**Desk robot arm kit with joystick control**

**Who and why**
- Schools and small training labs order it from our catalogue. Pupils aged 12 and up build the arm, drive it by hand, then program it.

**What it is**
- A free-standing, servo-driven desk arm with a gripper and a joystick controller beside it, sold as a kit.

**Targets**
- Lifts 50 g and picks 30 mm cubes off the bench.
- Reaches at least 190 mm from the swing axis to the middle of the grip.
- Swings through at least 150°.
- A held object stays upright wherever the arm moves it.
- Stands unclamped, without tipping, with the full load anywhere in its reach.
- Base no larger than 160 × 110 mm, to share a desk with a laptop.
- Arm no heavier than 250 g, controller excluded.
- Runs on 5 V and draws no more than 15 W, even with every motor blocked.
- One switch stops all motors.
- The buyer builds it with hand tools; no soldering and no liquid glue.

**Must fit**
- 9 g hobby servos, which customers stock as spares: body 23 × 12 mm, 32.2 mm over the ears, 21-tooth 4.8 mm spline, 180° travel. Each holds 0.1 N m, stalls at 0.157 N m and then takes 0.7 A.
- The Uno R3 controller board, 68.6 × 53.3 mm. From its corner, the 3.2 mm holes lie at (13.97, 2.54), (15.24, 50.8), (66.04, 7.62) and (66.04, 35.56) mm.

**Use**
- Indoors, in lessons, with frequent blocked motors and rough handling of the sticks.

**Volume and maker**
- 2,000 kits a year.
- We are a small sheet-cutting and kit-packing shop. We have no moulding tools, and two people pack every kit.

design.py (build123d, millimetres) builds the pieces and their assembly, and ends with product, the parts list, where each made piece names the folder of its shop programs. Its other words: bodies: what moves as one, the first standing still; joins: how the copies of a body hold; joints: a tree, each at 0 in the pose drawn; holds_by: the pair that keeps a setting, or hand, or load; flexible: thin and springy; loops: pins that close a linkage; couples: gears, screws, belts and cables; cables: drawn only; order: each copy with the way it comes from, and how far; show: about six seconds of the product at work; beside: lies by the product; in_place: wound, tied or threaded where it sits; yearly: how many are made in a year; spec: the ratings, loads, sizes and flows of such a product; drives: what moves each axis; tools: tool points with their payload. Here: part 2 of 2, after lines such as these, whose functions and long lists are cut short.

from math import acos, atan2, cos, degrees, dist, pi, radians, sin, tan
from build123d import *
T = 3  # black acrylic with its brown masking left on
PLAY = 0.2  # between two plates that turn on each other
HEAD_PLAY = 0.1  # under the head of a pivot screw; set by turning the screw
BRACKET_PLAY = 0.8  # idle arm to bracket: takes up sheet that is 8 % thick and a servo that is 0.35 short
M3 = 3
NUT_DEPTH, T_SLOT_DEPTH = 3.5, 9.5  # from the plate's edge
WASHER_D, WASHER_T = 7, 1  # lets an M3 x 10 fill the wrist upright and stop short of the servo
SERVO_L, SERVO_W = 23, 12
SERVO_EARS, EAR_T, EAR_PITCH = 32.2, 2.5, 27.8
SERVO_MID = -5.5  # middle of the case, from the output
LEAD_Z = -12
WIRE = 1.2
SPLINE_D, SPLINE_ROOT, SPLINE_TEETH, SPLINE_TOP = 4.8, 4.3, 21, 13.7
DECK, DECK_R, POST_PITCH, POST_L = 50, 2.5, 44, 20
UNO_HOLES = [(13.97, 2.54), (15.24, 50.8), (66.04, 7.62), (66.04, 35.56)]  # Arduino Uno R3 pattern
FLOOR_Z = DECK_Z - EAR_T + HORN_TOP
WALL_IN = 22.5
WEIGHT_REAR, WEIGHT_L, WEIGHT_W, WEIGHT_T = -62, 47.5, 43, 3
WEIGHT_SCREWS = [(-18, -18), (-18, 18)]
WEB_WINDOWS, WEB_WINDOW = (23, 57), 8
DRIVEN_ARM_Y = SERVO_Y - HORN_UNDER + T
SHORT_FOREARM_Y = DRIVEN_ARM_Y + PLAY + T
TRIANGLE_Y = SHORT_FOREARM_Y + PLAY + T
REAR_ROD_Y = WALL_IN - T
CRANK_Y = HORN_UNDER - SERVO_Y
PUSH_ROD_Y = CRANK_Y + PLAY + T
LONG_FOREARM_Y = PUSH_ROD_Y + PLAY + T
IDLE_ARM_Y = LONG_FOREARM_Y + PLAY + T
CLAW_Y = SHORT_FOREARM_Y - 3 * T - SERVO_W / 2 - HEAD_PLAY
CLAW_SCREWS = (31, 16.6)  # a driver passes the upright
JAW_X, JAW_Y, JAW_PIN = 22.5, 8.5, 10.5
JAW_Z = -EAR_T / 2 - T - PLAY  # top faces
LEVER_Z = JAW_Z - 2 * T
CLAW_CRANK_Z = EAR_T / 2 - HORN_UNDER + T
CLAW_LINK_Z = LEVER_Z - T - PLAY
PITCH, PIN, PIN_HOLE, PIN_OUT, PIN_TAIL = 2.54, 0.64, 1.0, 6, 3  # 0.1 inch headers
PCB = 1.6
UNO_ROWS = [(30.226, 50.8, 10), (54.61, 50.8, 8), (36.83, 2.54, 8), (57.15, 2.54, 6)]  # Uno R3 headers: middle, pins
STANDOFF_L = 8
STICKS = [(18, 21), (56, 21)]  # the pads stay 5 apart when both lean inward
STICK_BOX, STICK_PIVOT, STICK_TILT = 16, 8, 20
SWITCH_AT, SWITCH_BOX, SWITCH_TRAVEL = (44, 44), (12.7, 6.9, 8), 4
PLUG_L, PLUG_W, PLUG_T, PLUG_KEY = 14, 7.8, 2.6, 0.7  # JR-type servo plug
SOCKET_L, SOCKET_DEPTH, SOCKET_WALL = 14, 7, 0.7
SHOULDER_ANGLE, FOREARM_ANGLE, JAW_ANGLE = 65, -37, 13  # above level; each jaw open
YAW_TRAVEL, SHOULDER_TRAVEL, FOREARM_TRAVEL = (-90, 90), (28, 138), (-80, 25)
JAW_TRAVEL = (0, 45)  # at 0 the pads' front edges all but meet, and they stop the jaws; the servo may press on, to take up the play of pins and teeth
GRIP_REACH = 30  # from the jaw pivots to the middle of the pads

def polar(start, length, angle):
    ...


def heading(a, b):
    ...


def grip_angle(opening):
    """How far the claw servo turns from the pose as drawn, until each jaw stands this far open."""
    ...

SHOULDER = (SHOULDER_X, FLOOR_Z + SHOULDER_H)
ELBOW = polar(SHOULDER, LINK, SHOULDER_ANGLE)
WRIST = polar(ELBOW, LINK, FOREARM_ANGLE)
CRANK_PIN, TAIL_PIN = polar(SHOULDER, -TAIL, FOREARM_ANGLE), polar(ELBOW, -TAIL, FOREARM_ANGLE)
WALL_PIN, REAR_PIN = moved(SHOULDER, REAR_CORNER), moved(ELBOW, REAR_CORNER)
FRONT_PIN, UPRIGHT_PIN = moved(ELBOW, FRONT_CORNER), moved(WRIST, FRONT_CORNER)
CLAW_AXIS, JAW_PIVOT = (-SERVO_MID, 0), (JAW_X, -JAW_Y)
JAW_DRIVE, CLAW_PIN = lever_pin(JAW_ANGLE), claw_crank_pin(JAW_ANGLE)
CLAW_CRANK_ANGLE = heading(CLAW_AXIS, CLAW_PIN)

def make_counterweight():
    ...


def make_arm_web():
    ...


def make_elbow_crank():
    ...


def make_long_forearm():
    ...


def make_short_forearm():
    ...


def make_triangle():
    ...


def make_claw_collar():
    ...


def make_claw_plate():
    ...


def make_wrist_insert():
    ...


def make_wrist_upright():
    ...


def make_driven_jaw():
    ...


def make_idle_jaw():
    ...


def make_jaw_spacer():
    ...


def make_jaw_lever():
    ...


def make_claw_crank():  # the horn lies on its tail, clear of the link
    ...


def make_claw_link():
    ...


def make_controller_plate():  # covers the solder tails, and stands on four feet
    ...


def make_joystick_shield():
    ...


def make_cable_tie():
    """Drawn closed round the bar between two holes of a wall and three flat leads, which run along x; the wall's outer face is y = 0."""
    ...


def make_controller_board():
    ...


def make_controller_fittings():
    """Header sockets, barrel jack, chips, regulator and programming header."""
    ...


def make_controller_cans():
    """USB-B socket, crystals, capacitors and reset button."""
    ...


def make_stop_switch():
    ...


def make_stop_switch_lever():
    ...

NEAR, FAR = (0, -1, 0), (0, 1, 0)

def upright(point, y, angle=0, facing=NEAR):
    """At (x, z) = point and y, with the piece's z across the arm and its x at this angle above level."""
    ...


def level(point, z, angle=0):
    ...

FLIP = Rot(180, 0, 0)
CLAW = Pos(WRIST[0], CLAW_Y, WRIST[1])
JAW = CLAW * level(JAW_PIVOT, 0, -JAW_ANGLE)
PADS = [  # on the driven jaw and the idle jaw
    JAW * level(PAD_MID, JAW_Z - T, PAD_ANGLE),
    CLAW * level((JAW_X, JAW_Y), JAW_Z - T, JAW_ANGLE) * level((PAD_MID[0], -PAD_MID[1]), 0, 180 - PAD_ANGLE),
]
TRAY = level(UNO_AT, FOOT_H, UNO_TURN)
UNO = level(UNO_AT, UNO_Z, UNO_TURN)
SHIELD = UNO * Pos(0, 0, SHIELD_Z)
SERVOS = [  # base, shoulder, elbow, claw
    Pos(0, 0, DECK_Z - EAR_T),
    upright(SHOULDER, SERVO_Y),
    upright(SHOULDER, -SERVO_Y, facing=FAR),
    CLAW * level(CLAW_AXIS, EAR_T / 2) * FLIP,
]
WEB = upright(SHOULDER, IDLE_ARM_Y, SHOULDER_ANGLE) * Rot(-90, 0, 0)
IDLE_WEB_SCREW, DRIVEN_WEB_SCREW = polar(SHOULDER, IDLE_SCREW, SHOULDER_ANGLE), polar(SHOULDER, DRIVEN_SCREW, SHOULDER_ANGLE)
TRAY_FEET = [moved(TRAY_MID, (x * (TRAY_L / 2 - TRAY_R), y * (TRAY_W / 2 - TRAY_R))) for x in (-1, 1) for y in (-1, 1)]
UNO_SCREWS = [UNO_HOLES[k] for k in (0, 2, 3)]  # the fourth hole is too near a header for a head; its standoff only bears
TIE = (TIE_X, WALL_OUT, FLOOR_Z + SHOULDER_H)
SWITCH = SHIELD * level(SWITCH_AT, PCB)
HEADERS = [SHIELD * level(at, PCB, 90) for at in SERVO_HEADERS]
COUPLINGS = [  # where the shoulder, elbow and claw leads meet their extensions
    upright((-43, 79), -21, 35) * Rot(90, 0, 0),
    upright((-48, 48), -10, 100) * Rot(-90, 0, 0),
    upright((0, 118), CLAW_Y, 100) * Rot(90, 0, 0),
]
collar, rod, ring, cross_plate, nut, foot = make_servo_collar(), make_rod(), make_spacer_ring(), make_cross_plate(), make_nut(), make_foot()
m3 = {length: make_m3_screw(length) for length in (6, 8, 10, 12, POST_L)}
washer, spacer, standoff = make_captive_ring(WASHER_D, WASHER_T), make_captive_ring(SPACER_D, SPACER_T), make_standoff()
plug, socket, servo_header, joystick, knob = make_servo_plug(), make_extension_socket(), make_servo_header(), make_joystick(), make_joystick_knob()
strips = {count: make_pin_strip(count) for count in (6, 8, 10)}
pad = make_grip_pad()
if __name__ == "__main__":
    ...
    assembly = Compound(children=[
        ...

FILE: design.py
        WEB * Pos(0, 0, -T / 2) * make_arm_web(),  # Arm web-1
        upright(IDLE_WEB_SCREW, IDLE_ARM_Y - T) * m3[12],  # Frame screw-5
        upright(DRIVEN_WEB_SCREW, DRIVEN_ARM_Y, facing=FAR) * m3[12],  # Frame screw-6
        upright(IDLE_WEB_SCREW, IDLE_ARM_Y + NUT_DEPTH, SHOULDER_ANGLE + 90, FAR) * nut,  # Nut-9
        upright(DRIVEN_WEB_SCREW, DRIVEN_ARM_Y - T - NUT_DEPTH, SHOULDER_ANGLE + 90) * nut,  # Nut-10
        upright(SHOULDER, IDLE_ARM_Y - T - BRACKET_PLAY / 2) * m3[8],  # Screw M3x8-7
        upright(SHOULDER, CRANK_Y, FOREARM_ANGLE + 180) * make_elbow_crank(),  # Elbow crank-1
        upright(CRANK_PIN, PUSH_ROD_Y, SHOULDER_ANGLE) * rod,  # Rod-1
        upright(CRANK_PIN, PUSH_ROD_Y + HEAD_PLAY, facing=FAR) * m3[6],  # Screw M3x6-1
        upright(ELBOW, LONG_FOREARM_Y, FOREARM_ANGLE) * make_long_forearm(),  # Long forearm-1
        upright(TAIL_PIN, PUSH_ROD_Y - T - HEAD_PLAY, 30) * m3[6],  # Screw M3x6-2
        upright(ELBOW, LONG_FOREARM_Y - T - HEAD_PLAY, 30) * m3[6],  # Screw M3x6-3
        upright(ELBOW, SHORT_FOREARM_Y, FOREARM_ANGLE) * make_short_forearm(),  # Short forearm-1
        upright(ELBOW, TRIANGLE_Y) * make_triangle(),  # Triangle-1
        upright(ELBOW, TRIANGLE_Y + HEAD_PLAY, facing=FAR) * m3[10],  # Screw M3x10-1
        upright(WALL_PIN, REAR_ROD_Y, SHOULDER_ANGLE) * rod,  # Rod-2
        upright(WALL_PIN, WALL_IN) * ring,  # Spacer ring-1
        upright(WALL_PIN, REAR_ROD_Y - T - PLAY) * m3[10],  # Screw M3x10-2
        upright(REAR_PIN, REAR_ROD_Y - T - HEAD_PLAY) * m3[6],  # Screw M3x6-4
        upright(FRONT_PIN, SHORT_FOREARM_Y, FOREARM_ANGLE) * rod,  # Rod-3
        upright(FRONT_PIN, SHORT_FOREARM_Y - T - HEAD_PLAY) * m3[6],  # Screw M3x6-5
        CLAW * Pos(0, 0, EAR_T / 2 + T) * FLIP * make_claw_collar(),  # Claw collar-1
        CLAW * Pos(0, 0, -EAR_T / 2 - T) * make_claw_plate(),  # Claw plate-1
        *[CLAW * Pos(0, 0, EAR_T / 2 + T) * at * m3[8] for at in GridLocations(*CLAW_SCREWS, 2, 2)],  # Screw M3x8
        upright(WRIST, CLAW_Y - SERVO_W / 2) * make_wrist_insert(),  # Wrist insert-1
        upright(WRIST, CLAW_Y + SERVO_W / 2 + T) * make_wrist_upright(),  # Wrist upright-1
        upright(WRIST, LONG_FOREARM_Y - T - HEAD_PLAY, 30) * m3[8],  # Screw M3x8-12
        upright(UPRIGHT_PIN, CLAW_Y + SERVO_W / 2 + 2 * T) * ring,  # Spacer ring-2
        *[upright(at, SHORT_FOREARM_Y + HEAD_PLAY, facing=FAR) * washer for at in (WRIST, UPRIGHT_PIN)],  # Washer
        *[upright(at, SHORT_FOREARM_Y + HEAD_PLAY + WASHER_T, facing=FAR) * m3[10] for at in (WRIST, UPRIGHT_PIN)],  # Screw M3x10
        JAW * Pos(0, 0, JAW_Z - T) * make_driven_jaw(),  # Driven jaw-1
        JAW * Pos(0, 0, LEVER_Z) * make_jaw_spacer(),  # Jaw spacer-1
        JAW * Pos(0, 0, LEVER_Z - T) * make_jaw_lever(),  # Jaw lever-1
        JAW * Pos(JAW_PIN, 0, LEVER_Z - T) * FLIP * m3[8],  # Screw M3x8-13
        JAW * Pos(0, 0, HEAD_PLAY - EAR_T / 2) * m3[12],  # Screw M3x12-1
        CLAW * level((JAW_X, JAW_Y), JAW_Z - T, JAW_ANGLE) * make_idle_jaw(),  # Idle jaw-1
        CLAW * Pos(JAW_X, JAW_Y, HEAD_PLAY - EAR_T / 2) * m3[6],  # Screw M3x6-6
        CLAW * level(CLAW_AXIS, CLAW_CRANK_Z - T, CLAW_CRANK_ANGLE + 180) * make_claw_crank(),  # Claw crank-1
        CLAW * level(CLAW_PIN, CLAW_LINK_Z - T, heading(CLAW_PIN, JAW_DRIVE)) * make_claw_link(),  # Claw link-1
        *[CLAW * level(at, CLAW_LINK_Z - T - HEAD_PLAY) * FLIP * m3[6] for at in (CLAW_PIN, JAW_DRIVE)],  # Screw M3x6
        Pos(*TIE) * make_cable_tie(),  # Cable tie-1
        Pos(0, 0, FLOOR_Z - WASHER_T - WEIGHT_T) * make_counterweight(),  # Counterweight-1
        *[level(at, FLOOR_Z - WASHER_T) * washer for at in WEIGHT_SCREWS],  # Washer
        *[level(at, FLOOR_Z - WASHER_T - WEIGHT_T) * FLIP * m3[8] for at in WEIGHT_SCREWS],  # Screw M3x8
        *[place * pad for place in PADS],  # Grip pad
        TRAY * make_controller_plate(),  # Controller plate-1
        *[TRAY * Pos(*at) * foot for at in TRAY_FEET],  # Foot
        *[TRAY * level(at, T) * standoff for at in UNO_HOLES],  # Standoff
        *[TRAY * Pos(*at) * FLIP * m3[6] for at in UNO_HOLES],  # Board screw
        *[UNO * level(at, PCB) * m3[6] for at in UNO_SCREWS],  # Board screw
        UNO * make_controller_board(),  # Controller board-1
        UNO * make_controller_fittings(),  # Controller fittings-1
        UNO * make_controller_cans(),  # Controller cans-1
        SHIELD * make_joystick_shield(),  # Joystick shield-1
        SHIELD * Pos(*UNO_ROWS[0][:2]) * FLIP * strips[10],  # Pin strip 10-1
        *[SHIELD * Pos(x, y) * FLIP * strips[8] for x, y, count in UNO_ROWS[1:3]],  # Pin strip 8
        SHIELD * Pos(*UNO_ROWS[3][:2]) * FLIP * strips[6],  # Pin strip 6-1
        *[header * servo_header for header in HEADERS],  # Servo header
        *[SHIELD * level(at, PCB) * joystick for at in STICKS],  # Joystick
        *[SHIELD * level(at, PCB + STICK_PIVOT) * knob for at in STICKS],  # Joystick knob
        SWITCH * make_stop_switch(),  # Stop switch-1
        SWITCH * Pos(-SWITCH_TRAVEL / 2, 0) * make_stop_switch_lever(),  # Stop switch lever-1
        *[header * Pos(0, 0, PITCH) * plug for header in HEADERS],  # Servo plug
        *[coupling * plug for coupling in COUPLINGS],  # Servo plug
        *[coupling * socket for coupling in COUPLINGS],  # Extension socket
    ])


def copies(piece, *numbers):
    return [f"{piece}-{n}" for n in numbers]


def pin(point):
    """A point on a pivot across the arm."""
    return [point[0], 0, point[1]]


def on_claw(point, z=JAW_Z):
    return [WRIST[0] + point[0], CLAW_Y + point[1], WRIST[1] + z]


def hinge(name, on, moves, at, axis=NEAR, **more):
    return {"name": name, "type": "hinge", "on": on, "moves": moves, "at": at, "axis": list(axis), **more}


def cut(name):
    return {"folder": name.lower().replace(" ", "_"), "material": "acrylic", "finish": "#9c8354 plastic", "inside": "#26221c plastic"}


def forming_screw(length, plain=0):
    """plain: the length under the head that runs in a nut; the rest forms its thread in the sheet."""
    spans = [(0.5, 0, plain)] * bool(plain) + [(-0.5, plain, length)]
    return {"bought": f"pan head screw M3 x {length}, cross recess, thread-forming", "material": "steel", "finish": "zinc steel", "grams": round(0.4 + 0.044 * length, 2),
            "threads": [{"male": True, "d": M3, "pitch": pitch, "from": [0, 0, -start], "to": [0, 0, -end]} for pitch, start, end in spans]}


def pin_strip(count):
    return {"bought": f"pin header 1x{count}, 2.54 mm pitch, straight, 3 A", "material": "brass pins in PBT", "finish": "black plastic", "grams": round(0.06 * count, 2)}


def put(*names, way, travel=20, **more):
    return {"put": list(names), "from": list(way), "travel": travel, **more}


def servo_end(body, servo):
    """Where a lead leaves a servo: body, place of the middle wire, way out, and the step from wire to wire."""
    plane = Plane(servo)
    return body, plane.from_local_coords((SERVO_MID + SERVO_L / 2 - 1, 0, LEAD_Z)), plane.x_dir, plane.y_dir * WIRE


def plug_end(body, place, z):
    plane = Plane(place)
    return body, plane.from_local_coords((0, 0, z)), plane.z_dir * (1 if z > 0 else -1), plane.x_dir * PITCH


def lead(start, end, **way):
    """A flat servo lead as its three wires, from start along the points on each body to end."""
    stops = [start[:2], (start[0], start[1] + start[2] * LEAD_STRAIGHT), *[(body.replace("_", " "), Vector(p)) for body, points in way.items() for p in points], (end[0], end[1] + end[2] * LEAD_STRAIGHT), end[:2]]
    ways = [start[2], start[2], *[((c[1] - b[1]).normalized() + (b[1] - a[1]).normalized()).normalized() for a, b, c in zip(stops[1:], stops[2:], stops[3:-1])], -end[2], -end[2]]
    across = [start[3].normalized()]
    for along in ways[1:]:
        across.append((across[-1] - along * across[-1].dot(along)).normalized())
    twist = across[-1].get_signed_angle(end[3], ways[-1])
    inner = [a.rotate(Axis((0, 0, 0), along), twist * k / (len(stops) - 3)) * WIRE for k, (a, along) in enumerate(zip(across[1:-1], ways[1:-1]))]
    steps = [start[3], (start[3] + inner[0]) / 2, *inner[1:-1], (end[3] + inner[-1]) / 2, end[3]]
    return [{"d": WIRE, "finish": colour, "through": [[body, list(point + step * k), list(along)] for (body, point), step, along in zip(stops, steps, ways)]} for k, colour in zip((-1, 0, 1), WIRE_COLOURS)]


def to_header(n):
    """The last stretch of lead n: it rises beyond the sweep of the turret's couplings, and bends over into its plug."""
    x, y, z = HEADERS[n].position
    return [(x + dx, y + dy, z + dz) for dx, dy, dz in RISER]


def extension(n, body, **way):
    """An extension lead runs to the tie on the shoulder wall, down that wall, and in a loop behind the base, which the turret draws up as it turns."""
    tied = Vector(TIE) + Vector(-LEAD_STRAIGHT / 2, n * (WIRE + 0.1) - WIRE / 2, 0)
    down = [tied + Vector(step) for step in DOWN_THE_WALL]
    loop = [(x, y + n * LOOP_PITCH, z) for x, y, z in SLACK_LOOP]
    to_tie = lead(plug_end(body, COUPLINGS[n - 1], SOCKET_DEPTH - SOCKET_L + 1), ("turret", tied, Vector(BEHIND), Vector(ABOVE) * WIRE), **way)
    from_tie = lead(("turret", tied, Vector(FRONT), Vector(ABOVE) * WIRE), plug_end("base", HEADERS[n], PITCH + PLUG_L - 1), turret=down, base=loop + to_header(n))
    return [{**first, "through": first["through"] + second["through"][1:]} for first, second in zip(to_tie, from_tie)]


def on_arm(along, back, y=CLAW_Y):
    """A point beside the upper arm: so far along it from the shoulder, and so far behind the web."""
    x, z = polar(polar(SHOULDER, along, SHOULDER_ANGLE), back, SHOULDER_ANGLE + 90)
    return x, y, z


def pose(yaw, shoulder, forearm):
    return {"yaw": yaw, "shoulder": shoulder - SHOULDER_ANGLE, "elbow": forearm - FOREARM_ANGLE}


def strung(name, screw, *rings, way):
    """A screw on which these pieces are strung before it is driven, as a group."""
    return {"group": name, "steps": [{"put": [screw]}, *[put(ring, way=way) for ring in rings]]}


def collared(n, way):
    """Servo n in its window, and its collar, which comes with both screws and their captive spacers."""
    pair, back = (2 * n - 1, 2 * n), [-v for v in way]
    return [put(f"Servo case-{n}", f"Servo output-{n}", way=way, travel=35),
            {"group": f"collar {n}", "steps": [{"put": [f"Servo collar-{n}"]}, put(*copies("Screw M3x8", *pair), way=way), put(*copies("Collar spacer", *pair), way=back)]},
            put(f"@collar {n}", way=way)]


LEAD_STRAIGHT = 4
DOWN_THE_WALL = [(7.5, 0.2, -1.5), (9.5, 0.5, -7), (9.5, 2, -21), (9, 7, -32), (5, 17, -35)]  # from the tie
SLACK_LOOP, LOOP_PITCH = [(-33, 42, 20), (-44, 30, 11), (-52, 15, 9), (-66, 15, 9), (-71, 28, 12)], 3.5
RISER = [(-5, -14, -4), (-2, -13, 14), (0, -10, 24), (0, -4, 25)]  # from a header
WIRE_COLOURS = ("#4a2414 plastic", "#c03018 plastic", "#e88420 plastic")  # ground, 5 V, signal
ABOVE, BELOW, FRONT, BEHIND = (0, 0, 1), (0, 0, -1), (1, 0, 0), (-1, 0, 0)
WEB_FACE = (sin(radians(SHOULDER_ANGLE)), 0, -cos(radians(SHOULDER_ANGLE)))
CUT_PIECES = ["Base plate", "Deck", "Servo collar", "Turret floor", "Elbow wall", "Shoulder wall", "Cross plate", "Pivot bracket", "Driven arm", "Idle arm", "Arm web", "Elbow crank", "Rod", "Long forearm",
              "Short forearm", "Triangle", "Spacer ring", "Claw collar", "Claw plate", "Wrist insert", "Wrist upright", "Driven jaw", "Idle jaw", "Jaw spacer", "Jaw lever", "Claw crank", "Claw link", "Controller plate"]
SERVO = "hobby servo SG90, micro 9 g, plastic gears, 4.8 V 0.7 A, 0.157 N m, 180 deg"
CONTROLLER = "controller module Uno R3, ATmega328P, 5 V 0.25 W"
JOYSTICK = "thumb joystick, two 10 k potentiometers and push button, self-centring"
STOP_SWITCH = "slide switch SPDT, 12.7 x 6.9, 4 mm travel, 3 A"
SERVO_RATED, SERVO_PEAK, SERVO_SPEED = 0.1, 0.157, 460  # N m held for long, N m at stall, degrees a second
GRIP_POINT, PAYLOAD_KG = on_claw((JAW_X + GRIP_REACH, 0), JAW_Z - T / 2), 0.05
STRIPS = ["Pin strip 10-1", "Pin strip 8-1", "Pin strip 8-2", "Pin strip 6-1"]
UNO_PARTS = ["Controller board-1", "Controller fittings-1", "Controller cans-1"]

product = {
    "name": "Four-servo acrylic desk arm with joystick controller",
    "yearly": 2000,
    "pieces": {
        **{name: cut(name) for name in CUT_PIECES},
        "Counterweight": {"folder": "counterweight", "material": "steel", "finish": "zinc steel"},
        "Joystick shield": {"folder": "joystick_shield", "material": "FR4", "finish": "#14508c plastic"},
        "Servo case": {"bought": SERVO, "material": "polycarbonate", "finish": "#2c2a80 plastic", "grams": 8.6},
        "Servo output": {"bought": SERVO, "material": "acetal", "finish": "white plastic", "grams": 0.4, "threads": [{"male": False, "d": 2, "pitch": 0.4, "from": [0, 0, SPLINE_TOP], "to": [0, 0, SPLINE_TOP - 4.5]}]},
        "Single horn": {"bought": "servo horn, single arm, 21-tooth spline 4.8", "material": "acetal", "finish": "white plastic", "grams": 0.3},
        "Cross horn": {"bought": "servo horn, four arms, 21-tooth spline 4.8", "material": "acetal", "finish": "white plastic", "grams": 0.4},
        "Centre screw": {"bought": "ISO7045 M2x4"},
        "Turret screw": {"bought": "ISO7045 M2x8"},
        "Horn screw": {"bought": "TAPPING 2x6"},
        "Frame screw": {"bought": "ISO7045 M3x12"},
        "Nut": {"bought": "ISO4032 M3"},
        "Post screw": forming_screw(POST_L, plain=POST_L / 2),
        **{f"Screw M3x{length}": forming_screw(length) for length in (6, 8, 10, 12)},
        "Washer": {"bought": "nylon retaining washer for M3, 7 x 1", "material": "PA6", "finish": "black plastic", "grams": 0.04},
        "Collar spacer": {"bought": "nylon retaining spacer for M3, 6 x 2.4", "material": "PA6", "finish": "black plastic", "grams": 0.06},
        "Cable tie": {"bought": "cable tie 2.5 x 100, nylon, 80 N", "material": "pa66", "finish": "black plastic", "grams": 0.3, "flexible": True},
        "Standoff": {"bought": "hexagon standoff M3 x 8, female-female, 5.5 across flats, brass", "material": "brass", "finish": "brass", "grams": 1.41,
                     "threads": [{"male": False, "d": M3, "pitch": 0.5, "from": [0, 0, 0], "to": [0, 0, STANDOFF_L]}]},
        "Board screw": {"bought": "ISO7045 M3x6"},
        "Foot": {"bought": "FOOT 10x3"},
        "Grip pad": {"bought": "self-adhesive rubber pad 10 x 3 x 1", "material": "rubber", "finish": "black plastic", "grams": 0.04},
        # Board, fittings and cans are one bought controller
        "Controller board": {"bought": CONTROLLER, "material": "FR4", "finish": "#14508c plastic", "grams": 13},
        "Controller fittings": {"bought": CONTROLLER, "material": "PBT", "finish": "black plastic", "grams": 6},
        "Controller cans": {"bought": CONTROLLER, "material": "steel", "finish": "zinc steel", "grams": 5},
        **{f"Pin strip {count}": pin_strip(count) for count in (6, 8, 10)},
        "Servo header": {"bought": "shrouded pin header 1x3, 2.54 mm pitch, keyed for JR servo plugs, 3 A", "material": "brass pins in PBT", "finish": "black plastic", "grams": 0.5},
        "Joystick": {"bought": JOYSTICK, "material": "steel and acetal", "finish": "zinc steel", "grams": 5},
        "Joystick knob": {"bought": JOYSTICK, "material": "ABS", "finish": "black plastic", "grams": 2.5},
        "Stop switch": {"bought": STOP_SWITCH, "material": "zinc steel", "finish": "zinc steel", "grams": 1.5},
        "Stop switch lever": {"bought": STOP_SWITCH, "material": "acetal", "finish": "black plastic", "grams": 0.3},
        "Servo plug": {"bought": "servo plug, JR type, 3-way 2.54 mm, 3 A", "material": "PBT", "finish": "black plastic", "grams": 0.4},
        "Extension socket": {"bought": "servo extension socket, JR type, keyed, 3-way 2.54 mm, 3 A", "material": "PBT", "finish": "black plastic", "grams": 0.6},
    },
    # The three plug couplings hang on their own wires, and are listed with the link that they follow
    "bodies": {
        "base": ["Base plate-1"],
        "turret": ["Turret floor-1", "Elbow wall-1", "Shoulder wall-1", "Pivot bracket-1", "Cross horn-1", "Servo output-1", "Turret screw-1", "Spacer ring-1", "Screw M3x10-2", "Cable tie-1", *copies("Cross plate", 1, 2),
                   *copies("Horn screw", 1, 2, 3, 4), *copies("Servo case", 2, 3), *copies("Servo collar", 2, 3), *copies("Collar spacer", 3, 4, 5, 6), *copies("Screw M3x8", 3, 4, 5, 6, 7, 14, 15), "Counterweight-1", *copies("Washer", 3, 4),
                   *copies("Frame screw", 1, 2, 3, 4), *copies("Nut", 5, 6, 7, 8), *copies("Servo plug", 5, 6), *copies("Extension socket", 1, 2)],
        "upper arm": ["Driven arm-1", "Idle arm-1", "Arm web-1", "Servo output-2", "Single horn-1", "Centre screw-1", "Horn screw-5", "Screw M3x10-1", "Screw M3x6-3", "Servo plug-7", "Extension socket-3",
                      *copies("Frame screw", 5, 6), *copies("Nut", 9, 10)],
        "crank": ["Elbow crank-1", "Servo output-3", "Single horn-2", "Centre screw-2", "Horn screw-6", "Screw M3x6-1"],
        "push rod": ["Rod-1"],
        "forearm": ["Long forearm-1", "Screw M3x6-2"],
        "short forearm": ["Short forearm-1"],
        "triangle": ["Triangle-1", *copies("Screw M3x6", 4, 5)],
        "rear rod": ["Rod-2"],
        "front rod": ["Rod-3"],
        "claw": ["Claw plate-1", "Claw collar-1", "Wrist insert-1", "Wrist upright-1", "Servo case-4", "Spacer ring-2", *copies("Screw M3x8", 8, 9, 10, 11, 12), *copies("Screw M3x10", 3, 4), *copies("Washer", 1, 2)],
        "claw crank": ["Claw crank-1", "Servo output-4", "Single horn-3", "Centre screw-3", "Horn screw-7", "Screw M3x6-7"],
        "claw link": ["Claw link-1"],
        "driven jaw": ["Driven jaw-1", "Grip pad-1", "Jaw spacer-1", "Jaw lever-1", "Screw M3x12-1", "Screw M3x8-13", "Screw M3x6-8"],
        "idle jaw": ["Idle jaw-1", "Grip pad-2", "Screw M3x6-6"],
        "left stick": ["Joystick knob-1"],
        "right stick": ["Joystick knob-2"],
        "stop lever": ["Stop switch lever-1"],
    },
    "joins": [
        *[[name, "Base plate-1", "glue"] for name in copies("Foot", 1, 2, 3, 4)],  # self-adhesive
        *[[name, "Controller plate-1", "glue"] for name in copies("Foot", 5, 6, 7, 8)],
        ["Grip pad-1", "Driven jaw-1", "glue"],
        ["Grip pad-2", "Idle jaw-1", "glue"],
        ["Cable tie-1", "Shoulder wall-1", "tie"],
        *[[name, "Joystick shield-1", "solder"] for name in STRIPS + copies("Servo header", 1, 2, 3, 4) + copies("Joystick", 1, 2) + ["Stop switch-1"]],
        # Pins and plugs sit in spring contacts and pull out by hand
        *[[name, "Controller fittings-1", "press"] for name in STRIPS],
        *[[f"Servo plug-{n}", f"Servo header-{n}", "press"] for n in (1, 2, 3, 4)],
        *[[f"Servo plug-{n + 4}", f"Extension socket-{n}", "press"] for n in (1, 2, 3)],
    ],
    "joints": [
        hinge("yaw", "base", "turret", [0, 0, FLOOR_Z], ABOVE, range=list(YAW_TRAVEL)),
        # Shoulder and elbow each have their whole range, but not in every pair: the controller's program refuses a step past ARMS_APART or LEAN_BACK.
        hinge("shoulder", "turret", "upper arm", pin(SHOULDER), range=[a - SHOULDER_ANGLE for a in SHOULDER_TRAVEL]),
        hinge("elbow", "turret", "crank", pin(SHOULDER), range=[a - FOREARM_ANGLE for a in FOREARM_TRAVEL]),
        hinge("crank pin", "crank", "push rod", pin(CRANK_PIN)),
        hinge("elbow pivot", "upper arm", "forearm", pin(ELBOW)),
        hinge("far elbow pivot", "upper arm", "short forearm", pin(ELBOW)),
        hinge("triangle pivot", "upper arm", "triangle", pin(ELBOW)),
        hinge("rear rod pivot", "turret", "rear rod", pin(WALL_PIN)),
        hinge("front rod pivot", "triangle", "front rod", pin(FRONT_PIN)),
        hinge("wrist", "forearm", "claw", pin(WRIST)),
        hinge("grip", "claw", "claw crank", on_claw(CLAW_AXIS), BELOW, range=[grip_angle(a) for a in JAW_TRAVEL]),
        hinge("claw pin", "claw crank", "claw link", on_claw(CLAW_PIN), BELOW),
        hinge("driven jaw pivot", "claw", "driven jaw", on_claw(JAW_PIVOT), BELOW),
        hinge("idle jaw pivot", "claw", "idle jaw", on_claw((JAW_X, JAW_Y)), BELOW),
        # The sticks' centring springs and the switch's detent are inside the bought units
        *[{"name": f"{side} stick", "type": "ball", "on": "base", "moves": f"{side} stick", "at": list((SHIELD * level(at, PCB + STICK_PIVOT)).position), "axis": list(ABOVE),
           "range": [-STICK_TILT, STICK_TILT], "holds_by": [f"Joystick knob-{n}", f"Joystick-{n}"]} for n, side, at in zip((1, 2), ("left", "right"), STICKS)],
        {"name": "stop", "type": "slide", "on": "base", "moves": "stop lever", "at": list((SWITCH * Pos(0, 0, SWITCH_BOX[2])).position), "axis": list(Plane(SWITCH).x_dir), "range": [0, SWITCH_TRAVEL],
         "holds_by": ["Stop switch lever-1", "Stop switch-1"]},
    ],
    "loops": [
        {"between": ["push rod", "forearm"], "at": pin(TAIL_PIN), "axis": list(NEAR)},
        {"between": ["rear rod", "triangle"], "at": pin(REAR_PIN), "axis": list(NEAR)},
        {"between": ["front rod", "claw"], "at": pin(UPRIGHT_PIN), "axis": list(NEAR)},
        {"between": ["short forearm", "claw"], "at": pin(WRIST), "axis": list(NEAR)},
        {"between": ["claw link", "driven jaw"], "at": on_claw(JAW_DRIVE, CLAW_LINK_Z), "axis": list(BELOW)},
    ],
    "couples": [{"follows": "idle jaw pivot", "drive": "driven jaw pivot", "ratio": -1, "between": ["Idle jaw-1", "Driven jaw-1"]}],
    "drives": [{"joint": joint, "by": [f"Servo case-{n}", f"Servo output-{n}"], "rated": SERVO_RATED, "peak": SERVO_PEAK, "speed": SERVO_SPEED, "brake": False} for n, joint in enumerate(("yaw", "shoulder", "elbow", "grip"), 1)],
    # At the rated 0.1 N m each pad should press a 30 mm cube with 0.85 N after friction; 50 g needs 0.41 N on rubber.
    # The arm stands free. It carries 50 g to full reach ahead, and SIDE_REACH to either side, where the program stops the claw.
    "tools": [{"on": "Claw plate-1", "at": GRIP_POINT, "payload_kg": PAYLOAD_KG}],
    # Servo rail: 5 V 4 A adapter, 5 A socket J9, 3 A fuse F1, stop switch SW3, keyed headers J5 to J8. A servo takes 0.7 A at stall, all four 2.8 A; switch and contacts bear 3 A.
    # Behind the fuse and before the switch lie the bulk capacitor C1 and the suppressor D3, which shorts a reversed or too high supply.
    # Logic rail: 4.7 V, 50 mA, from the fuse through D1 to the controller's 5 V pin, with its own store C4; it also feeds the sticks.
    # Each servo holds its own driver and potentiometer; there are no brakes. The sticks are read on A2 to A5, their buttons on D7 and D8.
    # Base: A1, J5, its own lead. Shoulder: D6, J6, extension 1. Elbow: A0, J7, extension 2. Claw: D9, J8, extension 3.
    # A servo's own lead is 250 mm long and an extension 500, and their spare length is left out
    "cables": [
        *lead(servo_end("base", SERVOS[0]), plug_end("base", HEADERS[0], PITCH + PLUG_L - 1), base=[(15, 4, 7), (10, 13, 9), (-4, 23, 9), (-22, 33, 8), (-44, 41, 11), *to_header(0)]),
        *lead(servo_end("turret", SERVOS[1]), plug_end("turret", COUPLINGS[0], PLUG_L - 1),
              turret=[(31, 39, 57), (29, 33, 40), (27, 24, 27), (32, 10, 32), (34, -12, 42), (34, -27, 48), (20, -37, 48), (1, -37, 47), (-17, -32, 45), (-30, -30, 44), (-37, -25, 49), (-34, -21, 57)]),
        *lead(servo_end("turret", SERVOS[2]), plug_end("turret", COUPLINGS[1], PLUG_L - 1),
              turret=[(31, -46, 63), (25, -54, 62), (11, -51, 59), (-5, -44, 53), (-20, -35, 50), (-36, -32, 50), (-51, -36, 44), (-64, -37, 43), (-74, -28, 43), (-73, -16, 44)]),
        *lead(servo_end("claw", SERVOS[3]), plug_end("upper arm", COUPLINGS[2], PLUG_L - 1),
              claw=[on_claw((x, y), z) for x, y, z in [(24, 0, 9), (33, 0, 0), (38, 0, -10), (36, 0, -23), (25, 0, -32), (10, 0, -32), (-10, 2, -22), (-21, 4, -8), (-23, 4, 8)]],
              forearm=[(84, CLAW_Y + 2, 113), (70, CLAW_Y, 123)], upper_arm=[(49, CLAW_Y, 130), (32, CLAW_Y, 127)]),
        # The first two extensions cross behind the rear cross plate, below the push rod's sweep. The third goes through the web's lower window and round the shoulder axis
        *extension(1, "turret", turret=[(-55, -22, 90), (-59, -24, 85), (-56, -26, 77), (-45, -25, 63), (-42, -21, 46), (-37, -14, 38), (-33, 2, 38), (-35, 16, 47), (-37, 24, 57), (-32, 26.5, 62.5)]),
        *extension(2, "turret", turret=[(-32.5, -7, 50), (-31, 1, 49), (-37, 13, 51), (-41, 23, 58), (-34, 28, 62.5)]),
        *extension(3, "upper arm", upper_arm=[on_arm(33, 48), on_arm(27, 43), on_arm(26, 32), on_arm(WEB_WINDOWS[0], 14), on_arm(WEB_WINDOWS[0], 3), on_arm(22, -3), on_arm(13, -7), on_arm(3, -7)],
                   turret=[(12, 6, 55), (0, 8, 54), (-15, 11, 57), (-31, 14, 62), (-40, 20, 66), (-40, 28, 66), (-32, 30, 63.5)]),
    ],

    "order": [
        # The program holds each servo in its square pose before the horn goes on, and at the end stores a trim for each, which takes up the step of the spline's teeth
        # The posts are turned into the deck until their tips are flush with its top, which sets it level; then the nuts are tightened on the base
        {"group": "posts", "steps": [
            {"put": ["Base plate-1"]},
            put(*copies("Post screw", 1, 2, 3, 4), way=BELOW, travel=25),
            put(*copies("Nut", 1, 2, 3, 4), way=ABOVE)]},
        {"put": ["@posts"]},
        put("Deck-1", way=ABOVE),
        *collared(1, BELOW),
        put(*copies("Foot", 1, 2, 3, 4), way=BELOW),
        {"group": "floor", "steps": [
            {"put": ["Cross horn-1"]},
            put("Turret floor-1", way=ABOVE),
            put(*copies("Horn screw", 1, 2, 3, 4), way=ABOVE),
            {"group": "counterweight", "steps": [
                {"put": ["Counterweight-1"]},
                put(*copies("Screw M3x8", 14, 15), way=BELOW),
                put(*copies("Washer", 3, 4), way=ABOVE)]},
            put("@counterweight", way=BELOW)]},
        put("@floor", way=ABOVE),
        put("Turret screw-1", way=ABOVE),
        put("Pivot bracket-1", way=ABOVE),
        put("Cross plate-1", way=BEHIND),
        put("Cross plate-2", way=FRONT),
        {"group": "shoulder side", "steps": [
            {"put": ["Shoulder wall-1"]},
            *collared(2, FAR),
            {"group": "driven arm", "steps": [
                {"put": ["Driven arm-1"]},
                put("Single horn-1", way=NEAR),
                put("Horn screw-5", way=FAR),
                put("Arm web-1", way=NEAR),
                put("Nut-10", way=WEB_FACE),
                put("Frame screw-6", way=FAR)]},
            put("@driven arm", way=NEAR),
            put("Centre screw-1", way=NEAR)]},
        put("@shoulder side", way=FAR, travel=30),
        put("Nut-7", way=BEHIND),
        put("Frame screw-3", way=FAR),
        put("Nut-8", way=FRONT),
        put("Frame screw-4", way=FAR),
        put("Idle arm-1", way=NEAR),
        put("Nut-9", way=WEB_FACE),
        put("Frame screw-5", way=NEAR),
        put("Screw M3x8-7", way=NEAR),
        strung("rear rod", "Screw M3x10-2", "Rod-2", "Spacer ring-1", way=FAR),
        put("@rear rod", way=NEAR),
        strung("triangle", "Screw M3x10-1", "Triangle-1", "Short forearm-1", way=NEAR),
        put("@triangle", way=FAR),
        put("Screw M3x6-4", way=NEAR),
        put("Long forearm-1", way=NEAR),
        put("Screw M3x6-3", way=NEAR),
        {"group": "elbow side", "steps": [
            {"put": ["Elbow wall-1"]},
            *collared(3, NEAR),
            {"group": "crank", "steps": [
                {"put": ["Elbow crank-1"]},
                put("Single horn-2", way=FAR),
                put("Horn screw-6", way=NEAR),
                put("Rod-1", way=FAR),
                put("Screw M3x6-1", way=FAR)]},
            put("@crank", way=FAR),
            put("Centre screw-2", way=FAR)]},
        put("@elbow side", way=NEAR, travel=30),
        put("Nut-5", way=BEHIND),
        put("Frame screw-1", way=NEAR),
        put("Nut-6", way=FRONT),
        put("Frame screw-2", way=NEAR),
        put("Screw M3x6-2", way=NEAR),
        {"group": "claw", "steps": [
            {"put": ["Claw collar-1"]},
            {"put": ["Wrist upright-1"], "path": [[0, -5, 0], [-3, 0, 0], [0, 0, -30]]},
            put("Wrist insert-1", way=BELOW),
            put("Servo case-4", "Servo output-4", way=BELOW, travel=30),
            put("Claw plate-1", way=BELOW),
            put(*copies("Screw M3x8", 8, 9, 10, 11), way=ABOVE),
            put("Idle jaw-1", way=BELOW),
            put("Screw M3x6-6", way=ABOVE),
            put("Grip pad-2", way=NEAR),
            {"group": "driven jaw", "steps": [
                {"put": ["Driven jaw-1"]},
                put("Grip pad-1", way=FAR),
                put("Jaw spacer-1", way=BELOW),
                put("Jaw lever-1", way=BELOW),
                put("Screw M3x8-13", way=BELOW)]},
            put("@driven jaw", way=BELOW),
            put("Screw M3x12-1", way=ABOVE),
            {"group": "claw crank", "steps": [
                {"put": ["Claw crank-1"]},
                put("Single horn-3", way=BELOW),
                put("Horn screw-7", way=ABOVE)]},
            put("@claw crank", way=BELOW),
            put("Centre screw-3", way=BELOW),
            put("Claw link-1", way=BELOW),
            put(*copies("Screw M3x6", 7, 8), way=BELOW),
            strung("front rod", "Screw M3x10-4", "Washer-2", "Rod-3", "Spacer ring-2", way=NEAR),
            put("@front rod", way=FAR)]},
        put("@claw", way=FRONT, travel=50),
        put("Screw M3x8-12", way=NEAR),
        strung("wrist screw", "Screw M3x10-3", "Washer-1", way=NEAR),
        put("@wrist screw", way=FAR),
        put("Screw M3x6-5", way=NEAR),
        {"group": "controller", "steps": [
            {"put": ["Controller plate-1"]},
            *[step for n in (1, 2, 3, 4) for step in (put(f"Standoff-{n}", way=ABOVE), put(f"Board screw-{n}", way=BELOW))],
            put(*copies("Foot", 5, 6, 7, 8), way=BELOW),
            put(*UNO_PARTS, way=ABOVE),
            put(*copies("Board screw", 5, 6, 7), way=ABOVE),
            {"group": "shield", "steps": [
                {"put": ["Joystick shield-1"]},
                put(*STRIPS, way=BELOW),
                put(*copies("Servo header", 1, 2, 3, 4), way=ABOVE),
                put("Stop switch-1", "Stop switch lever-1", way=ABOVE),
                put("Joystick-1", "Joystick knob-1", way=ABOVE),
                put("Joystick-2", "Joystick knob-2", way=ABOVE)]},
            put("@shield", way=ABOVE)]},
        put("@controller", way=FAR, travel=60),
        put(*copies("Servo plug", 1, 2, 3, 4), way=ABOVE),
        *[{"group": f"coupling {n}", "steps": [{"put": [f"Extension socket-{n}"]}, put(f"Servo plug-{n + 4}", way=Plane(coupling).z_dir)]} for n, coupling in enumerate(COUPLINGS, 1)],
        *[put(f"@coupling {n}", way=BEHIND, travel=40) for n in (1, 2, 3)],
        {"put": ["Cable tie-1"], "in_place": "tied"},
    ],
    "show": [
        {"move": {**pose(40, 32, -66), "grip": grip_angle(40)}, "seconds": 1.1},
        {"move": {"grip": grip_angle(0)}, "seconds": 0.5},
        {"move": pose(40, 110, -10), "seconds": 1},
        {"move": pose(-75, 110, -10), "seconds": 1.2},
        {"move": pose(-40, 110, -10), "seconds": 0.5},
        {"move": pose(-40, 32, -66), "seconds": 1},
        {"move": {"grip": grip_angle(40)}, "seconds": 0.5},
        {"move": {"yaw": 0, "shoulder": 0, "elbow": 0, "grip": 0}, "seconds": 1},
    ],
    "beside": ["Controller plate-1", *copies("Foot", 5, 6, 7, 8), *copies("Standoff", 1, 2, 3, 4), *copies("Board screw", *range(1, 8)), *UNO_PARTS, "Joystick shield-1", "Stop switch-1", "Stop switch lever-1", *STRIPS,
               *copies("Servo header", 1, 2, 3, 4), *copies("Joystick", 1, 2), *copies("Joystick knob", 1, 2)],
    "spec": {
        "grams": 240,  # the arm, without the controller that stands beside it
        "volts": 5, "watts": 15,
        "loads": [{"on": "Driven jaw-1", "newtons": 9.81 * PAYLOAD_KG, "way": list(BELOW), "at": GRIP_POINT}, *[{"joint": joint, "newton_metres": SERVO_PEAK} for joint in ("yaw", "shoulder", "elbow", "grip")]],
    },
}
